We run torsion tests on driveshafts and couplings, and more and more often we set the bench up in the customer's hall. Hired actuators eat the margin, so I want our own servo-hydraulic rotary actuator. It has to twist a specimen slowly until it breaks, or swing it back and forth for weeks. We'd build twelve a year ourselves. Aim for €30,000 each, complete, with no tooling bill up front.

It needs 4,000 N m both ways and must survive 4,500 N m peaks. I want 120° between hard stops, with the middle 100° usable for tests, and 700°/s. Grips and specimen can add 0.4 kg m². If the controller loses them at full speed, the actuator must stop them unharmed. Specimens also load the flange face with 8.5 kN sideways and 40 kN along the shaft. Small swings must be smooth, without stick-slip or backlash. Resolve the angle to 0.01°.

The shaft sits 200 mm above the bed, parallel to two 22 mm T-slots 292 mm apart. Grips bolt on a 176 mm circle: some use twelve M12 screws, others twelve M16 bolts in 18 mm holes. Our power pack gives 280 bar and 140 l/min of grade 46 mineral oil at 40 to 55 °C, through hoses with 20S ends. The controller supplies 24 V and reads SSI and 4–20 mA. We stock servo valves to ISO 10372-04, 63 l/min at 70 bar drop, so use those. Site cranes limit us to 250 kg with oil. Without hoses and cables, keep it within 600 mm wide and 550 mm behind the flange face.

**Design reasoning**

## What the bench asks of the shaft

With about 14 bar left in the return line, 250 bar across the motor leaves 16 bar for the valves. Rated torque then needs 4,000 / 25 = 160 cm³ per radian, plus something for losses.

The side load acts 224 mm ahead of the middle, and the bearings sit 83 mm each side of it. The front one carries 8.5 × (224 + 83) / 166 = 15.7 kN. Thrust of 40 kN must pass through the frame into the bed, 200 mm below.

## Turning oil into torque without a knock

| Option | At these limits | Verdict |
|---|---|---|
| Rack and pinion | 67 kN at the teeth on a 60 mm pitch radius; tooth play at each reversal | Loses on backlash |
| One vane | Needs 160 mm of length in the same bore; up to 25 × 115 × 160 = 460 kN sideways on the hub | Loses on bearings |
| Three vanes | Vanes 120° apart, less their own and the abutments' thickness | Cannot swing 120° |
| Two opposed vanes | Opposite chambers joined, side forces cancel | Chosen |

Bore 148, hub 115 and length 80 mm give 80 × (74² − 57.5²) = 174 cm³ per radian. That is 4,340 N m at 250 bar before losses. Full speed takes 12.2 rad/s × 174 cm³ = 127 l/min.

The two abutments are one piece with the stator. Each takes 16.5 × 80 × 28 = 37 kN on a root 38 mm wide, which is 12 MPa in shear. Two cross holes in the hub join opposite chambers, so only the upper two need ports.

## Bearings that tolerate tiny swings

Rolling bearings could carry these loads, but weeks of small swings wear marks under the same few rollers. Sliding vane seals would stick. So the shaft floats on oil and the vanes run unsealed, with 0.045 mm at their tips.

The order of contact matters. The journals have 0.025 mm of radial gap and the housings' pilots can sit 0.01 mm off centre. Together that is 0.035 mm, so the journals touch before the vanes do. A 0.04 mm polymer coat keeps steel off steel when pressure is off.

Each journal bearing is 80 × 58 mm, so 15.7 kN is a mean of 34 bar against a 280 bar supply. Four pockets, each behind its own 0.4 mm jet, do the centring. Each housing's floor is also a thrust face with a ring pocket. I estimate 0.014 mm of oil left under 40 kN, still to be tested.

The bearings should take about 13 l/min. With 127 for the motion, that uses the whole pack.

## Stopping a runaway

From about 41° the vane starts to cover its port, and by 52° it has shut it. The trapped oil leaves through a sloping notch in the vane's tip. A load of 0.4 kg m² at 12.2 rad/s carries 30 J. At 60° the vane lies flat on the abutment. There is no brake; the bench's stop must shut off and vent the supply.

## Holding the flange through reversals

A key works loose under reversing torque. The flange is instead driven 3 mm up a 1:30 taper, Ø75 × 85 mm, for 0.1 mm of interference. Under the Ø105 hub that presses with 210,000 × 0.1 / (2 × 76.8) × (1 − (76.8/105)²) = 64 MPa, and harder under the disc. With oily faces it holds about 6.8 kN m, half as much again as the peak.

Oil injected through the shaft's end floats the flange on and off, so no puller loads the thrust bearings.

## Two stock valves on one block

One large valve would be a new item to buy and stock. Two stock valves pass 126 l/min at 70 bar drop. They sit front and rear on one block and share its through ports, so the rear one is wired with opposite polarity.

The block stands on a manifold on top of the stator, close to the chambers. Behind the motor it would add length. Each line has a 0.4 l accumulator. A bypass block with a needle valve bleeds oil between the chambers to damp the torque loop, and carries a differential pressure transducer.

## Pieces

At twelve a year a casting pattern never pays, so everything is cut from bar, plate or tube. The frame and shaft are all steel, so the gaps change little once all is warm. A rotor 10 °C hotter than the stator loses 0.01 of its 0.04 mm end play, so the warm-up has to be worked out.

| Piece | Material | Process | What it asks of the shape |
|---|---|---|---|
| Base | C45 | Milled, ground | Raised pad, ground parallel to the underside |
| Stator | 42CrMo4 | Milled, ground, coated, lapped | Round holes at the abutments' roots for cutter run-out |
| Rotor | 42CrMo4 | Turned, milled, ground, coated, lapped | Centre hole at each end |
| Bearing housing, 2 | C45 | Turned, milled, ground, coated, lapped | Pilot, thrust face and bore ground in one holding |
| Restrictor, 10 | Brass C360 | Turned | Jet drilled from the bar's end |
| End ring, rear ring | C45 | Turned, drilled | Sump and seal seat reached from one side |
| Flange | 42CrMo4 | Turned, drilled, ground | Taper and face in one holding |
| Manifold, valve and bypass blocks | C45 | Milled, drilled, ground | Straight drillings, plugged where they break out |
| Elbow, 2 | Steel S235 tube, 20 × 3 | Bent | One 30 mm radius |
| Sensor bracket, cover | 6061-T6 | Turned | Round, with few cross holes |

The part-round chambers and hub are finish-milled from ground surfaces, then coated and lapped. That avoids special grinding, but rotor and stator stay together as a gauged set.

## Joints under pressure and thrust

Eleven M12 screws of class 12.9 hold each housing. If 280 bar reached the whole face from the relieved bore to the outer edge of the O-ring's groove, it would push with 458 kN. Bearing oil runs in drillings, so it presses only on four small O-ring seats; these and the specimen's thrust add 55 kN. Tightened to 60 kN each, the screws clamp with 11 × 60 = 660 kN.

Four M20 screws and two 16 mm pins join stator and base. One pin sits in a round hole and the other in a slot, so their spacing need not match exactly. Thrust, side load and torque also tip the stator on its foot. Keeping that joint closed takes (40 × 135 + 8.5 × 224) / (72/6) + 4,500 / (270/6) = 710 kN, or about 180 kN per screw. Friction of 0.15 then holds 107 kN, so the pins only locate. Class 12.9 allows about 200 kN, too close for a torque wrench, so these screws must be tightened by measured stretch.

On the bed, friction of 0.15 needs 67 kN per M20 stud to hold 40 kN alone. The side load acts at the same time and also turns the base. The worst stud then needs √(12.4² + 3.4²) / 0.15 = 86 kN, so the studs are of class 8.8, tightened to 100 kN.

## Hoses, leak oil and cables

The elbows turn to the rear, which keeps the width down. Both end rings are sumps, joined by two galleries. A 13 mm hose takes the leak oil to a suction pump and a thin tube vents the far side.

An 18-bit SSI encoder sits behind the shaft on a bellows coupling, under a cover. The valve cable comes from above, with a link to the rear valve.

## Assembly and service

1. Plug the stator, fit the clocking dowel and rear housing, then slide in the rotor and the front housing.
2. Fit the rings with their seals, then the base, flange, manifold and blocks.
3. Lift it onto the bed by two M12 eye bolts, in the front housing and the rear ring, and clamp it.
4. Flush it, then add valves, accumulators, lines and encoder.

Restrictors come out through the housings' rims once their plugs are removed. Only the front housing's upper two have room for a straight screwdriver with base and manifold in place. Two jacking threads push each housing off its pilot.

## Check against the brief

| Target | Verdict |
|---|---|
| 4,000 N m | Met on paper: 4,340 at 250 bar, and 26.6 × 174 = 4,630 at the 266 bar there at standstill, before losses; to be measured |
| 4,500 N m peaks | Met: flange grip 6,800; shaft 48 MPa in torsion at Ø78, just behind the flange, where it yields at about 0.58 × 550 = 319 |
| Weeks of swings | Not shown: fatigue at the taper's edge, the roots of vanes and abutments and the crossing drillings has to be worked out before release |
| 120°, middle 100° usable | Met: stops at ±60°, port shut only by 52° |
| 700°/s | Missed over part of the range: reached at part torque within about ±40°. With 250 bar across the vanes the valves pass 126 × √(16/70) = 60 l/min, or 330°/s. Will the buyer accept this? Full speed out to ±50° would shorten the cushion, and at full torque it needs more valves and a larger pack |
| Stopping 0.4 kg m² | Missed: the model has no cross-port relief valves. Before release the manifold must get one for each direction, to pass up to 127 l/min within the servo valves' 315 bar. Which cartridges open fast enough, and where their cavities fit among the drillings, has to be worked out. So has the peak pressure of the oil trapped beyond 52°, which they cannot reach |
| 8.5 kN and 40 kN | Frame met by the figures above; journal and thrust films to be tested |
| Smooth small swings | To be tested; shaft seals and wiper still rub |
| No backlash | Met: press fit and bellows coupling |
| 0.01° | Met as resolution, 360/2¹⁸ = 0.0014°. The shaft winds up at least 0.07° between vanes and flange at rated torque, which the controller corrects in proportion to the differential pressure |
| Bed, grips, valves, hoses, signals | Met: shaft 200 mm up, studs 292 apart; twelve M12 and twelve 18 mm holes on 176; ISO 10372-04 faces; 20S ends; SSI and 4–20 mA. Can the controller also drive the valves' coils, ±40 mA each? The buyer has to say |
| 280 bar, 140 l/min | Pressure met by valves (315 bar), accumulators (330) and fittings (400); the walls between drillings and the elbows' thinned bends have to be worked out. Flow missed at full speed, since 127 + 13 = 140 l/min leaves nothing for the valves' pilot stages or leakage past the vanes. The pressure line's accumulator must cover these for the 80 / 700 = 0.11 s that a swing can hold full speed; its size has to be worked out, then tested |
| 250 kg | About 220 estimated, with oil; to be weighed |
| 600 wide, 550 long | Met: about 505 and 472 mm |
| €30,000 | Not costed: quotes must be gathered before release. Served by stock valves, bar and plate, and no patterns or special grinding |

The main trade-off is leakage. At 50° under full load it may reach 26 l/min at 40 °C and 50 l/min at 57 °C. The bench therefore needs a suction pump of that size. In the 13 mm hose 50 l/min would run at 6.3 m/s, and suction lines bear about 1.5. Hose, fitting and port must grow to about 27 mm, then be tested at that flow. Fitting or removing the flange also takes a high-pressure hand pump and a hollow spindle that screws into the shaft's end, one workshop set for all the actuators. The oil can shoot the flange off its taper, so the spindle's nut and plate stay on as a stop, 5 mm clear of the flange, which needs only 3 mm to come loose.

design.py (build123d, millimetres) builds the pieces and their assembly, and ends with product, the parts list, where each made piece names the folder of its shop programs. Its other words: bodies: what moves as one, the first standing still; joins: how the copies of a body hold; joints: a tree, each at 0 in the pose drawn; stops: copies that meet at the end of a range; cables: drawn only; order: each copy with the way it comes from, and how far; show: about six seconds of the product at work; stands: false if it is held, hung or bolted down; mounted: what a wall, door or bench holds; part_of: the larger machine; yearly: how many are made in a year; spec: the ratings, loads, sizes and flows of such a product; drives: what moves each axis; tools: tool points with their payload. Part 1 of 2:

FILE: design.py
"""Servo-hydraulic rotary actuator for torsion tests: two vanes, 4 kN m, 120 degrees, hydrostatic bearings."""

from collections import namedtuple
from math import asin, atan2, cos, degrees, hypot, radians, sin, sqrt, tan

from build123d import *


# ---------------------------------------------------------------- sizes
EDGE = 1  # chamfer on outer edges
LEAD = 0.5  # lead-in on pilots, seats and dowel holes
BREAK = 0.3  # on the mouths of holes that a hand meets
# Oil gaps over the coat, at rest; pressure opens them by 0.012, 0.004 and 0.013. Rotor and stator are gauged and kept as a set.
TIP_GAP, JOURNAL_GAP, END_GAP = 0.045, 0.025, 0.02  # at vane and abutment tips, journals and thrust faces
COAT, COAT_LAID = 0.04, 0.05
HOUSING_PLAY = 0.02  # on the diameter of the pilots, each housing ground to suit its stator: half of it and the journal's gap are less than the gap at the tips
SPIGOT_PLAY, ENCODER_PLAY = 0.1, 0.04  # on the diameters of the sensor bracket's spigot and of its seat; the bellows take up 0.2
REAM_STOCK, REAM_CLEAR = 0.15, 0.6  # the drilled hole under a reamed one is so much narrower and deeper
DOWEL_PLAY, DOWEL_FLOAT = 0.04, 1  # the slot for the second dowel of a pair: its play across, and each way along it

# Base
BASE_W, BASE_FRONT, BASE_REAR, BASE_H = 370, -110, 155, 62
PAD_RISE = 3
STUD_X, STUD_YS, STUD_D = 146, (-88, 65), 20
STUD_L = 90  # the part above the bed; the rest and its T-nut lie in the bed's slot
FIXTURE_THREADS = [(68, 46), (114, 28), (170, 50), (170, 10)]  # x, z on the front face
FOOT_SCREW_X, FOOT_SCREW_Y, FOOT_SCREW_SINK, FOOT_HOLE_D = 110, 18, 22, 22
SHEAR_PIN_X, SHEAR_PIN_D, SHEAR_PIN_L = 35, 16, 40

# Stator and the chambers in it
BODY_D, STATOR_T = 270, 72
BODY_R = BODY_D / 2
PAD_Z = BASE_H + PAD_RISE
AXIS_Z = PAD_Z + BODY_R
PILOT_D, PILOT_H = 180, 4
BORE_D, HUB_D, BORE_LEAD = 148, 115, 0.3
CHAMBER_L = STATOR_T + 2 * PILOT_H
ABUTMENT_RELIEF = 4  # its corners clear the vanes' root radii
CORNER_HOLE_D, CORNER_HOLE_R, CORNER_HOLE_ANGLE = 13, 71, 69  # at each abutment's root, where the cutter runs out
PORT_X, PORT_Y, PORT_D = 40, 20, 12  # the vane has shut its port by 52 degrees, which cushions the stop
FEED_X, FEED_Y, FEED_OVERLAP = 85, -12, 5  # bearing oil: an upright drilling on each side of the bore
FEED_GALLERY, FEED_GALLERY_D = 83, 5  # x and z of the four galleries that take it to both housings
PLUG_RECESS_D, PLUG_RECESS = 13, 6  # keeps the taper plugs clear of manifold and base, wherever they come tight
LEAK_X, LEAK_Z, LEAK_D = 99, 22, 10  # leak oil galleries
SUPPLY_POINT, MAIN_POINT, CHAMBER_POINT = (-9, 121), (4, 84), (1, -59)  # y, z of the test points; the second closes the cross main of the bearing oil
SCREW_CIRCLE, SCREW_COUNT, SCREW_SINK, RING_SCREW_SINK = 244, 12, 17, 14
CLOCK_PIN_Z, CLOCK_PIN_D, CLOCK_PIN_L, CLOCK_PIN_PLAY = -101, 12, 100, 0.2  # through the stator; it clocks the housings, and only the pilots centre them

# Rotor
STROKE, POSE = 60, 4
VANE_T, VANE_ROOT, VANE_RELIEF = 28, 4, 0.02  # the vanes' ends stand back from the hub's, which alone take thrust
CROSS_ANGLE, CROSS_Z, CROSS_D = 21.5, 20, 10  # close to the vanes, so that the lower chambers reach the cushion notch right up to the stop
NOTCH_D, NOTCH_DEPTH = 4, 1  # cushion notch in each vane's tip: so deep at the flank, running out at the middle
JOURNAL_D, SHOULDER_Z, JOURNAL_LEAD = 80, 138.5, 2.5
TAIL_Z, NECK_D, NECK_Z, STUB_D, STUB_Z, STUB_CENTRE_D = -131, 30, -140, 10, -153, 5
SHAFT_ROOT = 0.8

# Bearing housings; z runs outward from the stator's face
HOUSING_R = BODY_R - 0.3  # clears the manifold, paint and all
HOUSING_L, RING_T, SEAM = 100, 27, 0.3  # with its ring; the edges at their seam
RING_Z = HOUSING_L - RING_T
BOSS_D, BOSS_H, BOSS_PLAY = 216, 3, 0.15  # centres the ring
JET_Z, POCKETS = 45, 4
LIFTING_Z, LIFTING_L = 46, 23  # M12 for an eye bolt DIN 580, used while the front valve is off
JACKING_ANGLE, JACKING_L = 75, 20  # two housing screws in these threads lift the housing off its pilot
RELIEF_D, BEARING_L = 84, 58  # the bore is relieved between thrust face and journal bearing
THRUST_LAND, THRUST_W, THRUST_DEPTH, THRUST_FEED_D, THRUST_ANGLE, THRUST_Z = 3, 4, 1.5, 3, 225, 24  # inner land, ring pocket and its feed
POCKET_L, POCKET_DEPTH, POCKET_SWEEP, POCKET_END_D = 36, 1.5, 28, 32
DRAIN_GROOVE_D = 12
BIG_CORD, GROOVE_W, GROOVE_DEPTH = 3, 4, 2.3
CHAMBER_RING_D, COVER_RING_D = 160, 218  # O-ring bores
RESTRICTOR_R, RESTRICTOR_HEAD_D, RESTRICTOR_HEAD_H, RESTRICTOR_L = 67, 10, 4, 11
RESTRICTOR_SEAT, RESTRICTOR_RELIEF_D, RESTRICTOR_RELIEF_L = 0.6, 6.6, 2
JET_D, JET_L, JET_BORE, SLOT_W, SLOT_DEPTH = 0.4, 1.2, 3, 1.5, 2

# End rings
SUMP_DEPTH, SUCTION_R = 8, 88  # the whole inner face is recessed, and gathers the leak oil
SEAL_D, SEAL_W, SEAL_SEAT, RING_BORE = 100, 7, 17, 81  # ISO 6194 seat of the lip seal 80 x 100 x 7
WIPER_D, WIPER_W = 90, 7
PULLER_R, PULLER_ANGLE = 96, -15
POINTER_R, POINTER_ANGLE = 58, 120  # a small thread beside the hub
TICK_FROM, TICK_TO, TICK_DEPTH = 56, 69, 0.5  # engraved over the shaft: the middle of the stroke
WEEP_W, WEEP_R, REAR_LIFTING_Z = 6, 66, 17  # the weep slot drains the sensor bracket

# Flange and its taper seat; z runs forward from the middle of the stator
FLANGE_D, FLANGE_T, FLANGE_FACE, FLANGE_HUB_D, FLANGE_BACK, FLANGE_FILLET = 208, 22, 224, 105, 139, 4
FLANGE_CIRCLE, FLANGE_HOLES, FLANGE_HOLE_D = 176, 12, 18
SHAFT_D, SHAFT_END = 75, FLANGE_FACE - 0.5
TAPER, TAPER_GRIP = 30, 0.1  # 1 in 30; driven up 3 mm, which is 0.1 of interference
CENTRE_D, PLUG_SEAT_D, PLUG_SINK = 31, 27, 10  # 60 degree centre hole, with the injection port in it
INJECTION_Z, INJECTION_D, INJECTION_GROOVE = 211, 4, 0.8  # under the disc, which grips hardest and must float first
INJECTION_PORT_L, INJECTION_DUCT_D, INJECTION_DUCT_L, INJECTION_SLANT = 36.5, 3.8, 45, 45  # the duct slants back to the port, past its thread

# Manifold, valve block, bypass block
MANIFOLD_Z = AXIS_Z + BODY_R
MANIFOLD_FRONT, MANIFOLD_REAR, MANIFOLD_H = -STATOR_T / 2, 85, 44
LINE_Y, LINE_Z, LINE_D = -12, MANIFOLD_H / 2, 14
LINE_PORTS = [(1, LINE_Y), (-1, 34)]  # side and y: pressure, return
MANIFOLD_SCREW_X, MANIFOLD_SCREW_Y, MANIFOLD_SCREW_SINK = 85, 27, 9
MANIFOLD_PIN_X, MANIFOLD_PIN_Y = 60, 24
SMALL_PIN_D, SMALL_PIN_L = 6, 16
GALLERY_X, GALLERY_END = 27, 6  # chamber galleries from the rear face
ACCUMULATOR_X, ACCUMULATOR_D, ACCUMULATOR_NECK, ACCUMULATOR_SEAM, ACCUMULATOR_L = 108, 97, 20, 106, 134
BLOCK_Z = MANIFOLD_Z + MANIFOLD_H
BLOCK_W, BLOCK_T, BLOCK_H = 90, 64, 80
RISER_D = 11
RISER_P, RISER_T, RISER_A, RISER_B = (25, -8), (0, LINE_Y), (-15, 9), (15, 9)
RISERS = [RISER_P, RISER_T, RISER_A, RISER_B]
BLOCK_SCREWS, BLOCK_SCREW_SINK = [(-37, -26), (37, -26), (-8, 26), (8, 26)], 7
BLOCK_PINS = [(-38, 20), (38, 20)]
SIDE_PLUG_Y, SIDE_PLUG_Z = -12, 52.5
BYPASS_Z = BLOCK_Z + BLOCK_H
BYPASS_W, BYPASS_T, BYPASS_H = 62, 28, 28
NEEDLE_Z, NEEDLE_SEAT_X, NEEDLE_SEAT_D, TAPPING_D = 10, 6, 5, 4
BYPASS_SCREW_X, BYPASS_SCREW_Y, BYPASS_SCREW_SINK = 26, 9, 5
SENSOR_Z = BYPASS_Z + BYPASS_H
SENSOR_W, SENSOR_T, SENSOR_H, SENSOR_SCREW_X, SENSOR_SCREW_SINK, SENSOR_CABLE_X = 52, 19, 15, 20, 4.5, 4

# Servo valves: mounting face to ISO 10372-04-04; looking at the block, P is on top, and A and the pin hole G lie to the left
VALVE_PORT_R, VALVE_PORT_D, VALVE_SCREW_X, VALVE_SCREW_Y, VALVE_PIN = 11.1, 8, 22.2, 32.5, (-9.9, 12.7)
VALVE_W, VALVE_H, VALVE_T = 66, 76, 30
CAP_H, CAP_SCREW_Y, CAP_SCREW_ZS, CAP_SCREW_SINK = 54, 21, (6.5, 25.5), 3.2
MOTOR_W, MOTOR_D, MOTOR_TOP, MOTOR_END, MOTOR_FOOT, MOTOR_BLEND, MOTOR_SCREW = 27, 40, 33, 55, 4, 10, (19, 17.5)
SOCKET_Z, SOCKET_FLANGE, PLUG_L, BOOT_D, BOOT_L, BOOT_BRANCH = 42, 2.5, 43, 12, 52, 3

# Elbows and fittings: ISO 8434-1, size 20S
TUBE_D, TUBE_WALL, TUBE_BEND, TUBE_FIRST, TUBE_SECOND, DROOP = 20, 3, 30, 49, 34, 8  # the wall, which the bend thins
FITTING_AF, FITTING_HEX, FITTING_THREAD, FITTING_BORE, TUBE_SOCKET, NUT_AF, NUT_L, NUT_GAP = 32, 12, 16, 15, 10.5, 36, 24, 4
COLLAR_D, COLLAR_L = 25, 9  # stands out behind each nut
FERRULE_D, FERRULE_L, HOSE_D = 29, 42, 24
TUBE_START = FITTING_HEX + FITTING_THREAD - TUBE_SOCKET

# Angle sensor; z runs rearward from the rear ring
BRACKET_FLANGE_D, BRACKET_FLANGE_T, BRACKET_CIRCLE, BRACKET_SPIGOT = 126, 6, 112, 3
BRACKET_D, BRACKET_BORE, BRACKET_WALL_Z, BRACKET_EYE = 68, 56, 31, 26
KEY_HOLE_D, KEY_HOLE_Z = 10, 12.5
ENCODER_Z, ENCODER_D, ENCODER_L, ENCODER_SHAFT_D, ENCODER_SHAFT_L = 36, 58, 41, 6, 10
ENCODER_PILOT_D, ENCODER_PILOT_H, ENCODER_CIRCLE = 50, 3, 42  # 58 mm synchro flange
COUPLING_Z, COUPLING_D, COUPLING_L, COUPLING_HUB = 7, 21, 26, 8
COVER_D, COVER_L, COVER_END, COVER_SCREW_Z, COVER_PLAY = 76, 84, 6, 22, 0.15

# O-ring seats at the ports, as diameter and depth, and their rings, as bore and cord
PORT_SEAT, PORT_RING = (17, 1.5), (13, 2)
VALVE_SEAT, VALVE_RING = (13, 1.5), (9, 2)
TAPPING_SEAT, TAPPING_RING = (8, 1.15), (5, 1.5)

# Major diameter, pitch, tap drill; G threads to ISO 228
THREADS = {
    "M3": (3, 0.5, 2.5), "M4": (4, 0.7, 3.3), "M5": (5, 0.8, 4.2), "M6": (6, 1, 5), "M8": (8, 1.25, 6.8),
    "M12": (12, 1.75, 10.2), "M20": (20, 2.5, 17.5), "M8x1": (8, 1, 7), "M10x1": (10, 1, 9), "M12x1.5": (12, 1.5, 10.5),
    "M20x1.5": (20, 1.5, 18.5), "M22x1.5": (22, 1.5, 20.5), "M30x2": (30, 2, 28), "M33x1.5": (33, 1.5, 31.5), "3/4-20": (19.05, 1.27, 17.8),
    "G1/4": (13.16, 1.337, 11.8), "G1/2": (20.96, 1.814, 19), "G3/4": (26.44, 1.814, 24.5),
}
# ISO 4762 heads: diameter and key
CAP_HEADS = {3: (5.5, 2.5), 4: (7, 3), 5: (8.5, 4), 6: (10, 5), 8: (13, 6), 12: (18, 10), 20: (30, 17)}

RIGHT, LEFT, BACK, FRONT, UP, DOWN = (1, 0, 0), (-1, 0, 0), (0, 1, 0), (0, -1, 0), (0, 0, 1), (0, 0, -1)
ON_FLOOR = (Align.CENTER, Align.CENTER, Align.MIN)
SIDES = (1, -1)


# ---------------------------------------------------------------- features
def major_r(thread):
    return THREADS[thread][0] / 2


def polar(r, angle):
    return r * cos(radians(angle)), r * sin(radians(angle))


def circle_of(d, count, start=0):
    return [polar(d / 2, start + 360 * k / count) for k in range(count)]


def corners_of(x, y):
    return [(x, y), (-x, y), (-x, -y), (x, -y)]


def at_z(points, z):
    return [(x, y, z) for x, y in points]


def at_y(points, y):
    return [(x, y, z) for x, z in points]


def contour(corners):
    """Corners (x, y), (x, y, "C", chamfer) or (x, y, "R", radius) as (x, y, r): r is the arc that ends there, + to the left, 0 for a line."""
    path = []
    for k, (x, y, *blend) in enumerate(corners):
        if not blend:
            path.append((x, y, 0))
            continue
        here = Vector(x, y)
        back, on = ((Vector(*corners[i % len(corners)][:2]) - here).normalized() for i in (k - 1, k + 1))
        kind, size = blend
        leg = size if kind == "C" else size / tan(radians(back.get_angle(on)) / 2)
        start, end = here + back * leg, here + on * leg
        path += [(start.X, start.Y, 0), (end.X, end.Y, 0 if kind == "C" else size if on.cross(back).Z > 0 else -size)]
    return path


def outline(path, plane=Plane.XZ):
    with BuildSketch(plane) as sketch:
        with BuildLine():
            for a, b in zip(path[-1:] + path, path):
                if b[2]:
                    RadiusArc(a[:2], b[:2], -b[2])
                elif hypot(b[0] - a[0], b[1] - a[1]) > 1e-6:
                    Line(a[:2], b[:2])
        make_face()
    return sketch.sketch


def section(corners):
    """Half the section of a round piece, from its corners as (radius, z)."""
    return outline(contour(corners))


def hexagon(across, z):
    with BuildSketch(Plane.XY.offset(z)) as sketch:
        RegularPolygon(across / 2, 6, major_radius=False)
    return sketch.sketch


def hex_body(across, z0, z1):
    """A hexagon with its corners turned off at 30 degrees."""
    flat, corner = across / 2, across / sqrt(3) + 0.1
    drop = (corner - flat) * tan(radians(30))
    with BuildPart(mode=Mode.PRIVATE) as body:
        extrude(hexagon(across, z0), z1 - z0)
        revolve(section([(0, z0), (flat - 0.1, z0), (corner, z0 + drop), (corner, z1 - drop), (flat - 0.1, z1), (0, z1)]), Axis.Z, mode=Mode.INTERSECT)
    return body.part


def chamfered_block(width, front, rear, height, edge):
    """A block on z = 0 whose chamfers meet in mitres, as a cutter leaves them."""
    def rim(u0, u1, v0, v1, plane):
        return outline(contour([(u, v, "C", edge) for u, v in ((u0, v0), (u1, v0), (u1, v1), (u0, v1))]), plane)
    with BuildPart(mode=Mode.PRIVATE) as body:
        extrude(rim(-width / 2, width / 2, front, rear, Plane.XY), height)
        extrude(rim(-width / 2, width / 2, 0, height, Plane.XZ), rear - front, both=True, mode=Mode.INTERSECT)
        extrude(rim(front, rear, 0, height, Plane.YZ), width, both=True, mode=Mode.INTERSECT)
    return body.part


# A line of a hole table. at: the mouths; out: the way out of the face; depth: of the full diameter;
# thread and length: what is tapped; seat: a flat counterbore as (diameter, depth); point: the drill's angle;
# slot: drilled as for the reamer, and milled out to a dowel's slot along x.
Holes = namedtuple("Holes", "name at out d depth thread length seat reamed point slot", defaults=(None, 0, None, False, 140, False))


def tapped(name, at, out, thread, length, depth=None, **more):
    _, pitch, drill = THREADS[thread]
    return Holes(name, at, out, drill, depth or round(length + 2 * pitch), thread, length, **more)


def reamed(name, at, out, d, depth):
    return Holes(name, at, out, d, depth, reamed=True)


def reamed_through(name, at, out, d, length):
    """Reamed in one pass, so that one dowel goes right through; the far end is countersunk."""
    far = [tuple(Vector(mouth) - Vector(out) * length) for mouth in at]
    return [reamed(name, at, out, d, length + LEAD), Holes(f"lead-in of the {name}", far, tuple(-Vector(out)), d + 2 * LEAD, 0, point=90)]


def hole_and_slot(name, at, out, d, depth):
    """For two dowels that are fast in the other piece: a reamed hole places this one, and a slot that points at it keeps it from turning."""
    hole = reamed(name, at[:1], out, d, depth)
    return [hole, hole._replace(at=at[1:], slot=True)]


def broken(holes, through=0):
    """The holes and the countersinks that break their mouths; through: their length, if the far end is open to the hand too."""
    mouth = (holes.seat[0] if holes.seat else THREADS[holes.thread][0] if holes.thread else holes.d) + 2 * BREAK
    near = Holes(f"mouths of the {holes.name}", holes.at, holes.out, mouth, 0, point=90)
    far = near._replace(at=[tuple(Vector(at) - Vector(holes.out) * through) for at in holes.at], out=tuple(-Vector(holes.out)))
    lines = [holes] if holes.thread else [holes, near]  # a tapped hole's near mouth is chamfered for its tap
    return lines + [far] if through else lines


def drill(table):
    """Cuts the holes of a table into the piece that is being built."""
    for holes in table:
        r, depth, top = holes.d / 2, holes.depth, holes.seat[1] if holes.seat else 0
        side = [(holes.seat[0] / 2, 0), (holes.seat[0] / 2, -top)] if holes.seat else []
        if holes.thread:
            major = THREADS[holes.thread][0] / 2
            side += [(major, -top), (major, -holes.length), (r, -holes.length)]
        elif holes.reamed:
            side += [(r + LEAD, 0), (r, -LEAD), (r, -depth), (r - REAM_STOCK, -depth)]
            r, depth = r - REAM_STOCK, depth + REAM_CLEAR
        else:
            side += [(r, -top)]
        with BuildPart(mode=Mode.PRIVATE) as room:
            revolve(section([(0, 0), *side, (r, -depth), (0, -depth - r / tan(radians(holes.point / 2)))]), Axis.Z)
            if holes.slot:
                with BuildSketch() as slot:
                    SlotCenterToCenter(2 * DOWEL_FLOAT, holes.d + DOWEL_PLAY)
                with BuildSketch() as mouth:
                    SlotCenterToCenter(2 * DOWEL_FLOAT, holes.d + DOWEL_PLAY + 2 * LEAD)
                extrude(slot.sketch, -holes.depth)
                extrude(mouth.sketch, -LEAD, taper=45)
        with Locations(*mouths([holes])):
            add(room.part, mode=Mode.SUBTRACT)


def mouths(table, sink=0):
    """The places of the holes of a table, z out of the face, sink below it."""
    return [Plane(Vector(at) - Vector(holes.out) * sink, z_dir=holes.out).location for holes in table for at in holes.at]


def named(table, name):
    return [holes for holes in table if holes.name == name]


def ring_groove(r, width, z, depth):
    revolve(section([(r - width / 2, z), (r + width / 2, z), (r + width / 2, z + depth), (r - width / 2, z + depth)]), Axis.Z, mode=Mode.SUBTRACT)


# ---------------------------------------------------------------- base
STUDS = [(side * STUD_X, y) for y in STUD_YS for side in SIDES]
FOOT_SCREWS = corners_of(FOOT_SCREW_X, FOOT_SCREW_Y)
SHEAR_PINS = [(side * SHEAR_PIN_X, 0) for side in SIDES]
BASE_HOLES = [
    Holes("studs", at_z(STUDS, 0), DOWN, STUD_D + 2, BASE_H + 0.5, point=180),
    Holes("foot screws", at_z(FOOT_SCREWS, 0), DOWN, FOOT_HOLE_D, PAD_Z + 0.8, seat=(33, FOOT_SCREW_SINK), point=180),
    *hole_and_slot("shear pins", at_z(SHEAR_PINS, PAD_Z), UP, SHEAR_PIN_D, SHEAR_PIN_L / 2 + 2),
    tapped("fixture threads", [(side * x, BASE_FRONT, z) for x, z in FIXTURE_THREADS for side in SIDES], FRONT, "M8", 12),
]


def make_base():
    with BuildPart() as base:
        add(chamfered_block(BASE_W, BASE_FRONT, BASE_REAR, BASE_H, EDGE))
        # The pad under the stator runs out into the ledges with a cove
        half = STATOR_T / 2
        pad = [(half + PAD_RISE, BASE_H - EDGE, 0), (half + PAD_RISE, BASE_H, 0), (half, PAD_Z, -PAD_RISE), (-half, PAD_Z, 0),
               (-half - PAD_RISE, BASE_H, -PAD_RISE), (-half - PAD_RISE, BASE_H - EDGE, 0)]
        extrude(outline(pad, Plane.YZ), BASE_W / 2, both=True)
        with Locations(*[(side * BASE_W / 2, 0, PAD_Z) for side in SIDES]):
            Box(sqrt(2) * EDGE, STATOR_T + 2 * PAD_RISE, sqrt(2) * EDGE, rotation=(0, 45, 0), mode=Mode.SUBTRACT)
        drill(BASE_HOLES)
    return base.part


# ---------------------------------------------------------------- stator and rotor
RING_SCREW, *HOUSING_SCREWS = circle_of(SCREW_CIRCLE, SCREW_COUNT, 90)  # the top one is short, and ends before the lifting thread
LEAK_GALLERIES = [(side * LEAK_X, LEAK_Z) for side in SIDES]
FEED_GALLERIES = corners_of(FEED_GALLERY, FEED_GALLERY)
PORTS = [(side * PORT_X, PORT_Y) for side in SIDES]
MANIFOLD_SCREWS = corners_of(MANIFOLD_SCREW_X, MANIFOLD_SCREW_Y)
MANIFOLD_PINS = [(side * MANIFOLD_PIN_X, MANIFOLD_PIN_Y) for side in SIDES]
CORNER_HOLES = corners_of(*polar(CORNER_HOLE_R, CORNER_HOLE_ANGLE))
FEED_D, FEED_DEPTH, MAIN_DEPTH = THREADS["M12x1.5"][2], BODY_R + FEED_OVERLAP, 125
STATOR_HOLES = [
    Holes("chamber ports", at_z(PORTS, BODY_R), UP, PORT_D, CHAMBER_L, seat=PORT_SEAT),
    Holes("bearing feed", [(FEED_X, FEED_Y, BODY_R)], UP, FEED_D, 20, seat=PORT_SEAT),
    Holes("plug recess", [(-FEED_X, FEED_Y, BODY_R)], UP, PLUG_RECESS_D, PLUG_RECESS, point=180),
    Holes("plug recesses", [(side * FEED_X, FEED_Y, -BODY_R) for side in SIDES], DOWN, PLUG_RECESS_D, PLUG_RECESS, point=180),
    tapped("manifold screws", at_z(MANIFOLD_SCREWS, BODY_R), UP, "M8", 18),
    reamed("manifold pins", at_z(MANIFOLD_PINS, BODY_R), UP, SMALL_PIN_D, SMALL_PIN_L / 2 + 2),
    tapped("foot screws", at_z(FOOT_SCREWS, -BODY_R), DOWN, "M20", 32),
    reamed("shear pins", at_z(SHEAR_PINS, -BODY_R), DOWN, SHEAR_PIN_D, SHEAR_PIN_L / 2 + 2),
    tapped("test points", [(BODY_R, *SUPPLY_POINT)], RIGHT, "M10x1", 11, BODY_R - FEED_X),
    *[tapped("test points", [(side * BODY_R, *CHAMBER_POINT)], (side, 0, 0), "M10x1", 11, BODY_R - PORT_X + 5) for side in SIDES],  # chambers A
    *[tapped("leak ports", [(side * BODY_R, 0, LEAK_Z)], (side, 0, 0), "G1/4", 15, BODY_R - LEAK_X) for side in SIDES],
    *reamed_through("clocking pin", [(0, -STATOR_T / 2, CLOCK_PIN_Z)], FRONT, CLOCK_PIN_D, STATOR_T),
    *[holes for side in SIDES for holes in (
        tapped("housing screws", at_y(HOUSING_SCREWS, side * STATOR_T / 2), (0, side, 0), "M12", 20, 25),
        Holes("leak galleries", at_y(LEAK_GALLERIES, side * STATOR_T / 2), (0, side, 0), LEAK_D, STATOR_T / 2 + 1),
        Holes("feed galleries", at_y(FEED_GALLERIES, side * STATOR_T / 2), (0, side, 0), FEED_GALLERY_D, STATOR_T / 2 + 1))],
]
# The bearing oil stays in drillings, each made from both ends, so that its pressure does not prise the housings off
STATOR_DEEP_HOLES = [
    Holes("bearing feed", [(FEED_X, FEED_Y, BODY_R)], UP, FEED_D, FEED_DEPTH, point=118),
    tapped("feed plugs", [(-FEED_X, FEED_Y, BODY_R - PLUG_RECESS)], UP, "M12x1.5", 13, FEED_DEPTH - PLUG_RECESS, point=118),
    tapped("feed plugs", [(side * FEED_X, FEED_Y, PLUG_RECESS - BODY_R) for side in SIDES], DOWN, "M12x1.5", 13, FEED_DEPTH - PLUG_RECESS, point=118),
    tapped("feed plugs", [(-BODY_R, *MAIN_POINT)], LEFT, "M12x1.5", 13, BODY_D - MAIN_DEPTH + 1, point=118),
    tapped("test points", [(BODY_R, *MAIN_POINT)], RIGHT, "M10x1", 11, MAIN_DEPTH, point=118),
]


def on_flank(r, off=0):
    """The point at radius r on an abutment's flank, where a vane ends its stroke, or so far off it."""
    return polar(r, STROKE + degrees(asin((VANE_T / 2 - off) / r)))


ABUTMENT_TIP = polar(HUB_D / 2, STROKE + degrees(asin(VANE_T / HUB_D) + 2 * ABUTMENT_RELIEF / HUB_D))
ABUTMENT_EDGE = on_flank(HUB_D / 2 + ABUTMENT_RELIEF)


def make_stator():
    """The centre block, bore along y, in one piece with its two abutments: each takes 37 kN on a root 38 wide."""
    pilot, end = (PILOT_D - HOUSING_PLAY) / 2, CHAMBER_L / 2
    (x0, z0), (x1, z1), (x2, z2) = ABUTMENT_TIP, ABUTMENT_EDGE, on_flank(BORE_D / 2)
    half = [(x0, -z0, HUB_D / 2), (x1, -z1, 0), (x2, -z2, 0), (x2, z2, BORE_D / 2), (x1, z1, 0), (x0, z0, 0)]
    with BuildPart() as stator:
        Box(BODY_D, STATOR_T, BODY_D)
        chamfer(stator.edges().filter_by(Axis.Y), EDGE)
        chamfer(stator.faces().filter_by(Plane.XZ).edges(), LEAD)
        revolve(outline(contour([(0, -end), (pilot, -end, "C", LEAD), (pilot, end, "C", LEAD), (0, end)]), Plane.XY), Axis.Y)
        with BuildSketch(Plane.XZ):
            add(outline(half + [(-x, -z, r) for x, z, r in half], Plane.XY))
            with Locations(*CORNER_HOLES):
                Circle(CORNER_HOLE_D / 2)
        extrude(amount=end, both=True, mode=Mode.SUBTRACT)
        faces = stator.faces().filter_by(Plane.XZ).sort_by(Axis.Y)
        chamfer([edge for face in (faces[0], faces[-1]) for edge in face.inner_wires()[0].edges()], BORE_LEAD)
        drill(STATOR_HOLES + STATOR_DEEP_HOLES)
    return stator.part


HUB_R, TIP_R, JOURNAL_R = HUB_D / 2 - TIP_GAP - 2 * COAT, BORE_D / 2 - TIP_GAP - 2 * COAT, JOURNAL_D / 2 - JOURNAL_GAP - COAT
HUB_END = CHAMBER_L / 2 - END_GAP - COAT
VANE_END = HUB_END - VANE_RELIEF
HUB_FACE = [(HUB_R - 1, HUB_END), (HUB_R - 0.5, VANE_END)]  # where the thrust face drops to the vanes' ends
ROOT_ANGLE = degrees(asin((VANE_T / 2 + VANE_ROOT) / (HUB_R + VANE_ROOT)))
NOTCH_FLOOR = sqrt(TIP_R**2 - (VANE_T / 2) ** 2) - NOTCH_DEPTH
NOTCH_SLOPE = degrees(atan2(TIP_R - NOTCH_FLOOR, VANE_T / 2))
NOTCHES = [Plane((side * (TIP_R + NOTCH_D / 2), 0, -PORT_Y), z_dir=(*polar(1, 90 + side * NOTCH_SLOPE), 0)) for side in SIDES]  # each along its z
CROSS_HOLES = [Holes("cross holes", [(*polar(side * HUB_R, side * CROSS_ANGLE), side * CROSS_Z)], (*polar(side, side * CROSS_ANGLE), 0), CROSS_D, HUB_D + 3) for side in SIDES]


def taper_r(z):
    """Radius of the flange's bore; the shaft is TAPER_GRIP larger on the diameter."""
    return (SHAFT_D + (FLANGE_FACE - z) / TAPER) / 2


def seat_r(z):
    return taper_r(z) + TAPER_GRIP / 2


def centre_depth(mouth, end=0):
    return (mouth - end) / 2 / tan(radians(30))


PLUG_Z = SHAFT_END - PLUG_SINK
SHAFT_CENTRE = [(CENTRE_D / 2, SHAFT_END), (PLUG_SEAT_D / 2, SHAFT_END - centre_depth(CENTRE_D, PLUG_SEAT_D)), (PLUG_SEAT_D / 2, PLUG_Z)]
INJECTION_PORT = tapped("injection port", [(0, 0, PLUG_Z)], UP, "M20x1.5", 24, INJECTION_PORT_L)
INJECTION_R = seat_r(INJECTION_Z) - INJECTION_GROOVE + INJECTION_D / 2  # the centre of the groove's round; the duct starts square to its flank
INJECTION_HOLE = Holes("injection hole", [(INJECTION_R, 0, INJECTION_Z)], (cos(radians(INJECTION_SLANT)), 0, sin(radians(INJECTION_SLANT))), INJECTION_DUCT_D, INJECTION_DUCT_L, point=118)


def rotor_corners(stock=0):
    """The turned shape from the sensor stub to the shaft end, with stock on what is ground."""
    journal, tip = JOURNAL_R + stock, TIP_R + stock
    front = [*([] if stock else HUB_FACE), (tip, HUB_END + stock if stock else VANE_END)]
    return [(0, STUB_Z + centre_depth(STUB_CENTRE_D)), (STUB_CENTRE_D / 2, STUB_Z), (STUB_D / 2, STUB_Z, "C", LEAD), (STUB_D / 2, NECK_Z, "R", SHAFT_ROOT), (NECK_D / 2, NECK_Z, "C", LEAD),
            (NECK_D / 2, TAIL_Z, "R", SHAFT_ROOT), (JOURNAL_R - 1, TAIL_Z), (journal, TAIL_Z + JOURNAL_LEAD * (1 + stock)), (journal, -HUB_END - stock, "R", SHAFT_ROOT),
            *[(r, -z) for r, z in front], *front[::-1], (journal, HUB_END + stock, "R", SHAFT_ROOT), (journal, SHOULDER_Z - JOURNAL_LEAD * (1 + stock)),
            (seat_r(SHOULDER_Z) + stock, SHOULDER_Z - JOURNAL_LEAD * stock), (seat_r(SHAFT_END) + stock, SHAFT_END, "C", LEAD + stock), *SHAFT_CENTRE, (0, PLUG_Z)]


def make_rotor():
    """Shaft and vanes in one, along z, the vanes along x, with a centre hole at each end."""
    x, y = polar(HUB_R, ROOT_ANGLE)
    foot, flank = polar(HUB_R + VANE_ROOT, ROOT_ANGLE)[0], VANE_T / 2
    chamber = [(BORE_D, flank, 0), (BORE_D, BORE_D, 0), (-BORE_D, BORE_D, 0), (-BORE_D, flank, 0), (-foot, flank, 0), (-x, y, VANE_ROOT), (x, y, -HUB_R), (foot, flank, VANE_ROOT)]
    with BuildPart() as rotor:
        revolve(section(rotor_corners()), Axis.Z)
        for turn in (0, 180):
            extrude(outline(chamber, Plane.XY.rotated((0, 0, turn))), CHAMBER_L / 2, both=True, mode=Mode.SUBTRACT)
        with Locations(*NOTCHES):
            Cylinder(NOTCH_D / 2, 2 * VANE_T, mode=Mode.SUBTRACT)
        for holes in CROSS_HOLES:
            with Locations(Plane((0, 0, holes.at[0][2]), z_dir=holes.out)):
                Cylinder(CROSS_D / 2, BORE_D, mode=Mode.SUBTRACT)
        with Locations((0, 0, INJECTION_Z)):
            Torus(INJECTION_R, INJECTION_D / 2, mode=Mode.SUBTRACT)
        drill([INJECTION_PORT, INJECTION_HOLE])
    return rotor.part


# ---------------------------------------------------------------- bearing housings and what they carry
POCKET_ANGLES = [360 * (k + 0.5) / POCKETS for k in range(POCKETS)]
POCKET_PATH_R, DRAIN_PATH_R = (JOURNAL_D / 2 + POCKET_DEPTH - d / 2 for d in (POCKET_END_D, DRAIN_GROOVE_D))
BOSS_Z, BOSS_R = RING_Z + BOSS_H, (BOSS_D - BOSS_PLAY) / 2
BEARING_START, BEARING_Z = BOSS_Z - BEARING_L, BOSS_Z - BEARING_L / 2
THRUST_R = RELIEF_D / 2 + THRUST_LAND + THRUST_W / 2
JETS = [*[(angle, JET_Z, JOURNAL_D / 2 + 1) for angle in POCKET_ANGLES], (THRUST_ANGLE, THRUST_Z, THRUST_R + 1)]  # angle, z, and the radius reached
FLOOR_GROOVES = [((CHAMBER_RING_D + BIG_CORD) / 2, GROOVE_W, GROOVE_DEPTH), (THRUST_R, THRUST_W, THRUST_DEPTH)]
COVER_GROOVE_R = (COVER_RING_D + BIG_CORD) / 2
JACKING_HOLES = circle_of(SCREW_CIRCLE, 2, JACKING_ANGLE)
HOUSING_HOLES = [
    Holes("housing screws", at_z(HOUSING_SCREWS, 0), DOWN, 13, RING_Z + 1),
    Holes("leak galleries", at_z(LEAK_GALLERIES, 0), DOWN, LEAK_D, BOSS_Z + 1, seat=PORT_SEAT, point=180),
    Holes("pocket feeds", at_z(FEED_GALLERIES, 0), DOWN, FEED_GALLERY_D, JET_Z, seat=VALVE_SEAT),
    Holes("thrust feed", [(*polar(THRUST_R, THRUST_ANGLE), PILOT_H)], DOWN, THRUST_FEED_D, THRUST_Z - PILOT_H + 1),
    Holes("clocking pin", [(0, CLOCK_PIN_Z, 0)], DOWN, CLOCK_PIN_D + CLOCK_PIN_PLAY, (CLOCK_PIN_L - STATOR_T) / 2 + 1),
    tapped("jacking threads", at_z(JACKING_HOLES, 0), DOWN, "M12", JACKING_L + 6),
    Holes("way to the jacking threads", at_z(JACKING_HOLES, RING_Z), UP, 13, RING_Z - JACKING_L),
    tapped("ring screw", [(*RING_SCREW, RING_Z)], UP, "M12", 15, 18, point=180),
]
HOUSING_RADIAL_HOLES = [
    tapped("lifting thread", [(0, HOUSING_R, LIFTING_Z)], BACK, "M12", LIFTING_L, point=118),
    *[holes for angle, z, end in JETS for at, out in [([(*polar(HOUSING_R, angle), z)], (*polar(1, angle), 0))] for holes in (
        tapped("plugs", at, out, "M12x1.5", 13, HOUSING_R - RESTRICTOR_R, point=118),
        tapped("restrictors", at, out, "M8x1", round(HOUSING_R - RESTRICTOR_R + RESTRICTOR_L + 3), HOUSING_R - end, point=118))],
]


def housing_corners(stock=0):
    """The turned shape, with stock on pilot, floor and bore, which are ground."""
    pilot, floor, bore = PILOT_D / 2 - stock, PILOT_H - stock, JOURNAL_D / 2 - stock
    return [(pilot, 0, "C", LEAD + stock), (pilot, floor), (RELIEF_D / 2, floor), (RELIEF_D / 2, BEARING_START), (bore, BEARING_START, "C", LEAD + stock),
            (bore, BOSS_Z, "C", LEAD + stock), (BOSS_R, BOSS_Z, "C", LEAD), (BOSS_R, RING_Z), (HOUSING_R, RING_Z, "C", SEAM), (HOUSING_R, 0, "C", EDGE)]


def make_bearing_housing():
    """Both hydrostatic bearings are cut in the housing itself, and its bore is lined with the polymer coat.

    Journal: four pockets at 148 bar and 0.9 l/min each, with a drain groove between each two.
    Thrust: one ring pocket at 75 bar and 2.7 l/min. Its outer land is nearly three times the inner one, which keeps the chambers' pressure out:
    with 40 kN, at rated torque and 50 degrees, the two pockets stand at 205 and 70 bar, and 0.014 of oil is left.
    """
    with BuildPart() as housing:
        revolve(section(housing_corners()), Axis.Z)
        for r, width, depth in FLOOR_GROOVES:
            ring_groove(r, width, PILOT_H, depth)
        ring_groove(COVER_GROOVE_R, GROOVE_W, RING_Z, -GROOVE_DEPTH)
        for angle in POCKET_ANGLES:
            with BuildSketch(Plane.XY.offset(BEARING_Z)):
                SlotArc(Edge.make_circle(POCKET_PATH_R, start_angle=angle - POCKET_SWEEP / 2, end_angle=angle + POCKET_SWEEP / 2), POCKET_END_D)
            extrude(amount=POCKET_L / 2, both=True, mode=Mode.SUBTRACT)
        with Locations((0, 0, BEARING_Z)), PolarLocations(DRAIN_PATH_R, POCKETS):
            Cylinder(DRAIN_GROOVE_D / 2, BEARING_L, mode=Mode.SUBTRACT)
        drill(HOUSING_HOLES + HOUSING_RADIAL_HOLES)
    return housing.part


RESTRICTOR_CONE = (THREADS["M12x1.5"][2] - RESTRICTOR_HEAD_D) / 2 / tan(radians(59))
SHANK_R, SHANK_Z = major_r("M8x1"), -RESTRICTOR_SEAT - RESTRICTOR_RELIEF_L
RESTRICTOR_OUTSIDE = [(0, -RESTRICTOR_L), (SHANK_R, -RESTRICTOR_L, "C", 0.7), (SHANK_R, SHANK_Z), (RESTRICTOR_RELIEF_D / 2, SHANK_Z),
                      (RESTRICTOR_RELIEF_D / 2, -RESTRICTOR_SEAT), (SHANK_R, -RESTRICTOR_SEAT),
                      (RESTRICTOR_HEAD_D / 2, 0), (RESTRICTOR_HEAD_D / 2, RESTRICTOR_HEAD_H, "C", 0.3), (0, RESTRICTOR_HEAD_H)]
RESTRICTOR_BORE = Holes("inlet", [(0, 0, RESTRICTOR_HEAD_H)], UP, JET_BORE, RESTRICTOR_HEAD_H + RESTRICTOR_L - JET_L - 0.9, point=118)


def make_restrictor():
    """A jet that drops about half the supply pressure, and is changed to suit the gap as measured; its head seats on the cone that the drill leaves."""
    with BuildPart() as restrictor:
        revolve(section(RESTRICTOR_OUTSIDE), Axis.Z)
        drill([RESTRICTOR_BORE])
        Cylinder(JET_D / 2, 2 * RESTRICTOR_L, mode=Mode.SUBTRACT)
        with Locations((0, 0, RESTRICTOR_HEAD_H - SLOT_DEPTH)):
            Box(SLOT_W, RESTRICTOR_HEAD_D, SLOT_DEPTH, align=ON_FLOOR, mode=Mode.SUBTRACT)
    return restrictor.part


RING_SEAL_SIDE = [(BOSS_D / 2, 0, "C", LEAD), (BOSS_D / 2, SUMP_DEPTH), (SEAL_D / 2, SUMP_DEPTH, "C", EDGE), (SEAL_D / 2, SEAL_SEAT), (RING_BORE / 2, SEAL_SEAT)]
RING_WIPER_SIDE = [(RING_BORE / 2, RING_T - WIPER_W), (WIPER_D / 2, RING_T - WIPER_W), (WIPER_D / 2, RING_T, "C", LEAD)]
RING_CORNERS = [*RING_SEAL_SIDE, *RING_WIPER_SIDE, (HOUSING_R, RING_T, "C", LEAD), (HOUSING_R, 0, "C", SEAM)]
BRACKET_SCREWS = circle_of(BRACKET_CIRCLE, 4, 45)
RING_HOLES = [
    *broken(Holes("housing screws", at_z(HOUSING_SCREWS, RING_T), UP, 13, RING_T + 0.5, seat=(19, SCREW_SINK), point=180)),
    tapped("puller threads", at_z(circle_of(2 * PULLER_R, 2, PULLER_ANGLE), RING_T), UP, "M6", 12),
]
END_RING_HOLES = [
    *RING_HOLES,
    *broken(Holes("ring screw", [(*RING_SCREW, RING_T)], UP, 13, RING_T + 0.5, seat=(19, RING_SCREW_SINK), point=180)),
    tapped("pointer thread", [(*polar(POINTER_R, POINTER_ANGLE), RING_T)], UP, "M4", 8),
]
REAR_RING_HOLES = [
    *RING_HOLES,
    tapped("bracket screws", at_z(BRACKET_SCREWS, RING_T), UP, "M5", 12),
    tapped("suction port", [(0, -SUCTION_R, RING_T)], UP, "G1/2", RING_T - SUMP_DEPTH + 4, RING_T - 1, point=180),
]
REAR_LIFTING_THREAD = tapped("lifting thread", [(0, HOUSING_R, REAR_LIFTING_Z)], BACK, "M12", LIFTING_L, point=118)


def make_end_ring():
    with BuildPart() as ring:
        revolve(section(RING_CORNERS), Axis.Z)
        with BuildSketch(Plane.XY.offset(RING_T)):
            SlotCenterPoint((0, (TICK_FROM + TICK_TO) / 2), (0, TICK_TO), 2 * TICK_DEPTH)
        extrude(amount=-TICK_DEPTH, mode=Mode.SUBTRACT)
        drill(END_RING_HOLES)
    return ring.part


def make_rear_ring():
    """It has the second lifting thread, since the manifold covers that of the rear housing."""
    with BuildPart() as ring:
        revolve(section(RING_CORNERS), Axis.Z)
        with BuildSketch(Plane.XY.offset(RING_T)):
            SlotCenterPoint((0, -WEEP_R / 2), (0, -WEEP_R), WEEP_W)
        extrude(amount=-WIPER_W, mode=Mode.SUBTRACT)
        drill([*REAR_RING_HOLES, REAR_LIFTING_THREAD])
    return ring.part


# ---------------------------------------------------------------- output flange
FLANGE_HOLE_TABLE = [
    *broken(Holes("bolt holes", at_z(circle_of(FLANGE_CIRCLE, FLANGE_HOLES), FLANGE_FACE), UP, FLANGE_HOLE_D, FLANGE_T + 1), FLANGE_T),
    *broken(tapped("bolt threads", at_z(circle_of(FLANGE_CIRCLE, FLANGE_HOLES, 180 / FLANGE_HOLES), FLANGE_FACE), UP, "M12", FLANGE_T + 4), FLANGE_T),
]


def flange_corners(stock=0):
    """The turned shape, with stock in the taper, which is ground."""
    return [(taper_r(FLANGE_FACE) - stock, FLANGE_FACE, "C", LEAD + stock), (taper_r(FLANGE_BACK) - stock, FLANGE_BACK, "C", EDGE + stock), (FLANGE_HUB_D / 2, FLANGE_BACK, "C", EDGE),
            (FLANGE_HUB_D / 2, FLANGE_FACE - FLANGE_T, "R", FLANGE_FILLET), (FLANGE_D / 2, FLANGE_FACE - FLANGE_T, "C", EDGE), (FLANGE_D / 2, FLANGE_FACE, "C", EDGE)]


def make_flange():
    """A taper press fit to DIN 7190, without backlash: 64 MPa under the hub and 115 under the disc.

    Degreased and floated on with glycerine (friction 0.18), it holds 10 kN m; with oil (0.12) it would still hold 6.8, one and a half times the peak.
    The drive-up spindle screws into the injection port, and the same pressure floats the flange off again: neither loads the thrust bearings.
    """
    with BuildPart() as flange:
        revolve(section(flange_corners()), Axis.Z)
        drill(FLANGE_HOLE_TABLE)
    return flange.part


# ---------------------------------------------------------------- manifold, valve block, bypass block, elbows
MANIFOLD_HOLES = [
    *[tapped("line ports", [(side * BODY_R, y, LINE_Z)], (side, 0, 0), "G3/4", 19, 24) for side, y in LINE_PORTS],
    Holes("pressure line", [(BODY_R, LINE_Y, LINE_Z)], RIGHT, LINE_D, BODY_R - RISER_P[0] + 4),
    tapped("return plug", [(-BODY_R, LINE_Y, LINE_Z)], LEFT, "M22x1.5", 17, 22),
    Holes("return line", [(-BODY_R, LINE_Y, LINE_Z)], LEFT, LINE_D, BODY_R + RISER_T[0] + 4),
    tapped("accumulators", [(side * ACCUMULATOR_X, MANIFOLD_REAR, LINE_Z) for side in SIDES], BACK, "M33x1.5", 19, point=180),
    Holes("accumulator feeds", [(side * ACCUMULATOR_X, MANIFOLD_REAR, LINE_Z) for side in SIDES], BACK, LINE_D - 1, MANIFOLD_REAR - LINE_Y + 1),
    tapped("galleries", [(side * GALLERY_X, MANIFOLD_REAR, LINE_Z) for side in SIDES], BACK, "M22x1.5", 17, MANIFOLD_REAR - GALLERY_END),
    Holes("risers", at_z(RISERS, MANIFOLD_H), UP, RISER_D, LINE_Z + 4, seat=PORT_SEAT),
    *broken(Holes("manifold screws", at_z(MANIFOLD_SCREWS, MANIFOLD_H), UP, 9, MANIFOLD_H + 1, seat=(14, MANIFOLD_SCREW_SINK))),
    reamed("block pins", at_z(BLOCK_PINS, MANIFOLD_H), UP, SMALL_PIN_D, SMALL_PIN_L / 2 + 1),
    Holes("chamber ports", at_z(PORTS, 0), DOWN, PORT_D, LINE_Z + 4),
    Holes("bearing feed", [(FEED_X, FEED_Y, 0)], DOWN, 6, LINE_Z),
    Holes("block screws", at_z(BLOCK_SCREWS, 0), DOWN, 6.6, MANIFOLD_H + 1, seat=(11, BLOCK_SCREW_SINK)),
    *hole_and_slot("manifold pins", at_z(MANIFOLD_PINS, 0), DOWN, SMALL_PIN_D, SMALL_PIN_L / 2 + 2),
]


def block(width, front, rear, height, edge, holes):
    with BuildPart() as body:
        add(chamfered_block(width, front, rear, height, edge))
        drill(holes)
    return body.part


def make_manifold():
    return block(BODY_D, MANIFOLD_FRONT, MANIFOLD_REAR, MANIFOLD_H, EDGE, MANIFOLD_HOLES)


VALVE_Z = BLOCK_H / 2
VALVE_PORTS = circle_of(2 * VALVE_PORT_R, 4)  # B, P, A, T
VALVE_SCREWS = corners_of(VALVE_SCREW_X, VALVE_SCREW_Y)
TAPPINGS = [(side * VALVE_PORT_R, 0) for side in SIDES]
BYPASS_SCREWS = corners_of(BYPASS_SCREW_X, BYPASS_SCREW_Y)
BLOCK_HOLES = [
    Holes("pressure riser", [(*RISER_P, 0)], DOWN, RISER_D, SIDE_PLUG_Z + 2),
    Holes("return riser", [(*RISER_T, 0)], DOWN, RISER_D, round(VALVE_Z - VALVE_PORT_R) + 1),
    Holes("chamber risers", at_z([RISER_A, RISER_B], 0), DOWN, RISER_D, VALVE_Z + 2),
    tapped("block screws", at_z(BLOCK_SCREWS, 0), DOWN, "M6", 15),
    *hole_and_slot("block pins", at_z(BLOCK_PINS, 0), DOWN, SMALL_PIN_D, SMALL_PIN_L / 2 + 2),
    tapped("side plug", [(BLOCK_W / 2, SIDE_PLUG_Y, SIDE_PLUG_Z)], RIGHT, "G1/4", 14, 22),
    Holes("pressure link", [(BLOCK_W / 2, SIDE_PLUG_Y, SIDE_PLUG_Z)], RIGHT, 10, BLOCK_W / 2 + 2),
    Holes("tappings", at_z(TAPPINGS, BLOCK_H), UP, TAPPING_D, BLOCK_H - VALVE_Z, seat=TAPPING_SEAT),
    tapped("bypass screws", at_z(BYPASS_SCREWS, BLOCK_H), UP, "M4", 9, 11),
    *[holes for side in SIDES for face in [side * BLOCK_T / 2] for holes in (
        Holes("valve ports", [(x, face, VALVE_Z + z) for x, z in VALVE_PORTS], (0, side, 0), VALVE_PORT_D, BLOCK_T / 2 + 1),
        tapped("valve screws", [(x, face, VALVE_Z + z) for x, z in VALVE_SCREWS], (0, side, 0), "M8", 12, 14),
        Holes("valve pin", [(-side * VALVE_PIN[0], face, VALVE_Z + VALVE_PIN[1])], (0, side, 0), 3.5, 3))],
]


def make_valve_block():
    """Both valves share its four through ports, so the rear one is wired with the opposite polarity."""
    return block(BLOCK_W, -BLOCK_T / 2, BLOCK_T / 2, BLOCK_H, LEAD, BLOCK_HOLES)


SENSOR_SCREWS = [(side * SENSOR_SCREW_X, 0) for side in SIDES]
BYPASS_HOLES = [
    Holes("tappings", at_z(TAPPINGS, BYPASS_H), UP, TAPPING_D, BYPASS_H + 1, seat=TAPPING_SEAT),
    Holes("bypass screws", at_z(BYPASS_SCREWS, BYPASS_H), UP, 4.5, BYPASS_H + 1, seat=(7.5, BYPASS_SCREW_SINK)),
    tapped("sensor screws", at_z(SENSOR_SCREWS, BYPASS_H), UP, "M4", 7, 9),
    tapped("needle valve", [(BYPASS_W / 2, 0, NEEDLE_Z)], RIGHT, "M10x1", 13, BYPASS_W / 2 - NEEDLE_SEAT_X),
    Holes("bypass", [(BYPASS_W / 2, 0, NEEDLE_Z)], RIGHT, NEEDLE_SEAT_D, round(BYPASS_W / 2 + VALVE_PORT_R) + 3),
]


def make_bypass_block():
    """Its needle valve bleeds oil from chambers A to chambers B, which damps the torque loop; it is drawn shut, and is opened to 3 l/min at most."""
    return block(BYPASS_W, -BYPASS_T / 2, BYPASS_T / 2, BYPASS_H, LEAD, BYPASS_HOLES)


def make_elbow():
    with BuildPart() as elbow:
        with BuildLine() as centre:
            corner = TUBE_FIRST + TUBE_BEND
            FilletPolyline((0, 0), (corner, 0), (corner, TUBE_BEND + TUBE_SECOND), radius=TUBE_BEND)
        with BuildSketch(Plane.YZ):
            Circle(TUBE_D / 2)
            Circle(TUBE_D / 2 - TUBE_WALL, mode=Mode.SUBTRACT)
        sweep(path=centre.line)
    return elbow.part

# ---------------------------------------------------------------- angle sensor's mounts
BRACKET_END = ENCODER_Z + ENCODER_PILOT_H
BRACKET_R, SPIGOT_R = (BRACKET_D - COVER_PLAY) / 2, (WIPER_D - SPIGOT_PLAY) / 2
ENCODER_SEAT_R = (ENCODER_PILOT_D + ENCODER_PLAY) / 2
BRACKET_RING_SIDE = [(BRACKET_BORE / 2, -BRACKET_SPIGOT, "C", LEAD), (BRACKET_BORE / 2, BRACKET_WALL_Z), (BRACKET_EYE / 2, BRACKET_WALL_Z)]
BRACKET_ENCODER_SIDE = [(BRACKET_EYE / 2, ENCODER_Z), (ENCODER_SEAT_R, ENCODER_Z), (ENCODER_SEAT_R, BRACKET_END, "C", LEAD)]
BRACKET_CORNERS = [*BRACKET_RING_SIDE, *BRACKET_ENCODER_SIDE, (BRACKET_R, BRACKET_END, "C", EDGE), (BRACKET_R, BRACKET_FLANGE_T),
                   (BRACKET_FLANGE_D / 2, BRACKET_FLANGE_T, "C", LEAD), (BRACKET_FLANGE_D / 2, 0, "C", LEAD), (SPIGOT_R, 0), (SPIGOT_R, -BRACKET_SPIGOT, "C", LEAD)]
ENCODER_SCREWS = circle_of(ENCODER_CIRCLE, 3, 30)
COVER_SCREW_ANGLES = (30, 150, 270)
BRACKET_HOLES = [
    Holes("bracket screws", at_z(BRACKET_SCREWS, BRACKET_FLANGE_T), UP, 5.5, BRACKET_FLANGE_T + 1),
    Holes("encoder screws", at_z(ENCODER_SCREWS, ENCODER_Z), UP, 4.5, ENCODER_Z - BRACKET_WALL_Z + 1),
]
BRACKET_RADIAL_HOLES = [
    Holes("key hole", [(0, BRACKET_R, KEY_HOLE_Z)], BACK, KEY_HOLE_D, 8),
    *[tapped("cover screws", [(*polar(BRACKET_R, angle), COVER_SCREW_Z)], (*polar(1, angle), 0), "M4", 8) for angle in COVER_SCREW_ANGLES],
]


def make_sensor_bracket():
    with BuildPart() as bracket:
        revolve(section(BRACKET_CORNERS), Axis.Z)
        drill(BRACKET_HOLES + BRACKET_RADIAL_HOLES)
    return bracket.part


COVER_INSIDE = [(BRACKET_D / 2, 0, "C", LEAD), (BRACKET_D / 2, COVER_L - COVER_END), (0, COVER_L - COVER_END)]
COVER_CORNERS = [*COVER_INSIDE, (0, COVER_L), (COVER_D / 2, COVER_L, "C", 2), (COVER_D / 2, 0, "C", LEAD)]
GLAND_THREAD = tapped("gland", [(0, 0, COVER_L)], UP, "M12x1.5", COVER_END + 3)
COVER_HOLES = [Holes("cover screws", [(*polar(COVER_D / 2, angle), COVER_SCREW_Z - BRACKET_FLANGE_T)], (*polar(1, angle), 0), 4.5, 5) for angle in COVER_SCREW_ANGLES]


def make_sensor_cover():
    with BuildPart() as cover:
        revolve(section(COVER_CORNERS), Axis.Z)
        drill([GLAND_THREAD, *COVER_HOLES])
    return cover.part


# ---------------------------------------------------------------- bought parts
def turned(corners):
    with BuildPart() as part:
        revolve(section(corners), Axis.Z)
    return part.part


def make_cap_screw(d, length):
    head, key = CAP_HEADS[d]
    with BuildPart() as screw:
        revolve(section([(0, -length), (d / 2, -length, "C", min(0.6, 0.12 * d)), (d / 2, 0), (head / 2, 0), (head / 2, d, "C", d / 10), (0, d)]), Axis.Z)
        extrude(hexagon(key, d), -0.55 * d, mode=Mode.SUBTRACT)
    return screw.part


def make_dowel(d, length):
    return turned([(0, 0), (d / 2, 0, "C", d / 10), (d / 2, length, "C", d / 10), (0, length)])


def make_o_ring(bore, cord):
    with BuildPart() as ring:
        Torus((bore + cord) / 2, cord / 2)
    return ring.part


def make_stud():
    return turned([(0, -STUD_L), (STUD_D / 2, -STUD_L, "C", 0.6), (STUD_D / 2, 0), (0, 0)])


WASHER_T = 8


def make_washer():
    return turned([(10.5, 0), (22, 0), (22, WASHER_T, "C", 1), (10.5, WASHER_T)])


def make_dome_nut():
    with BuildPart() as nut:
        add(hex_body(30, 0, 16))
        revolve(section([(0, 16), (14.25, 16), (14.25, 40, "R", 14), (0, 40)]), Axis.Z)
        Cylinder(STUD_D / 2, 24, align=ON_FLOOR, mode=Mode.SUBTRACT)
    return nut.part


def make_shaft_seal():
    lip, rim = JOURNAL_R - 0.3, SEAL_D / 2 + 0.1
    return turned([(lip, 2), (lip + 1.5, 0.5), (lip + 3.5, 0.5), (lip + 3.5, SEAL_W - 2.5), (rim - 2.5, SEAL_W - 2.5), (rim - 2.5, 0), (rim, 0),
                   (rim, SEAL_W, "C", 0.8), (lip + 1.5, SEAL_W), (lip + 1.5, 4)])


def make_wiper():
    lip, rim = JOURNAL_R - 0.2, WIPER_D / 2 + 0.05
    return turned([(lip + 1.5, 0), (rim, 0, "C", 0.6), (rim, WIPER_W), (rim - 1.5, WIPER_W), (rim - 1.5, 3), (lip + 2.5, 3), (lip + 1, WIPER_W - 0.5), (lip, WIPER_W - 1)])


def make_screw_plug(thread, length, head, height, key):
    """DIN 908, with a soft seal under its collar."""
    r = major_r(thread)
    with BuildPart() as plug:
        revolve(section([(0, -length), (r, -length, "C", 0.8), (r, 0), (head / 2, 0), (head / 2, height, "C", 0.7), (0, height)]), Axis.Z)
        extrude(hexagon(key, height), -key, mode=Mode.SUBTRACT)
    return plug.part
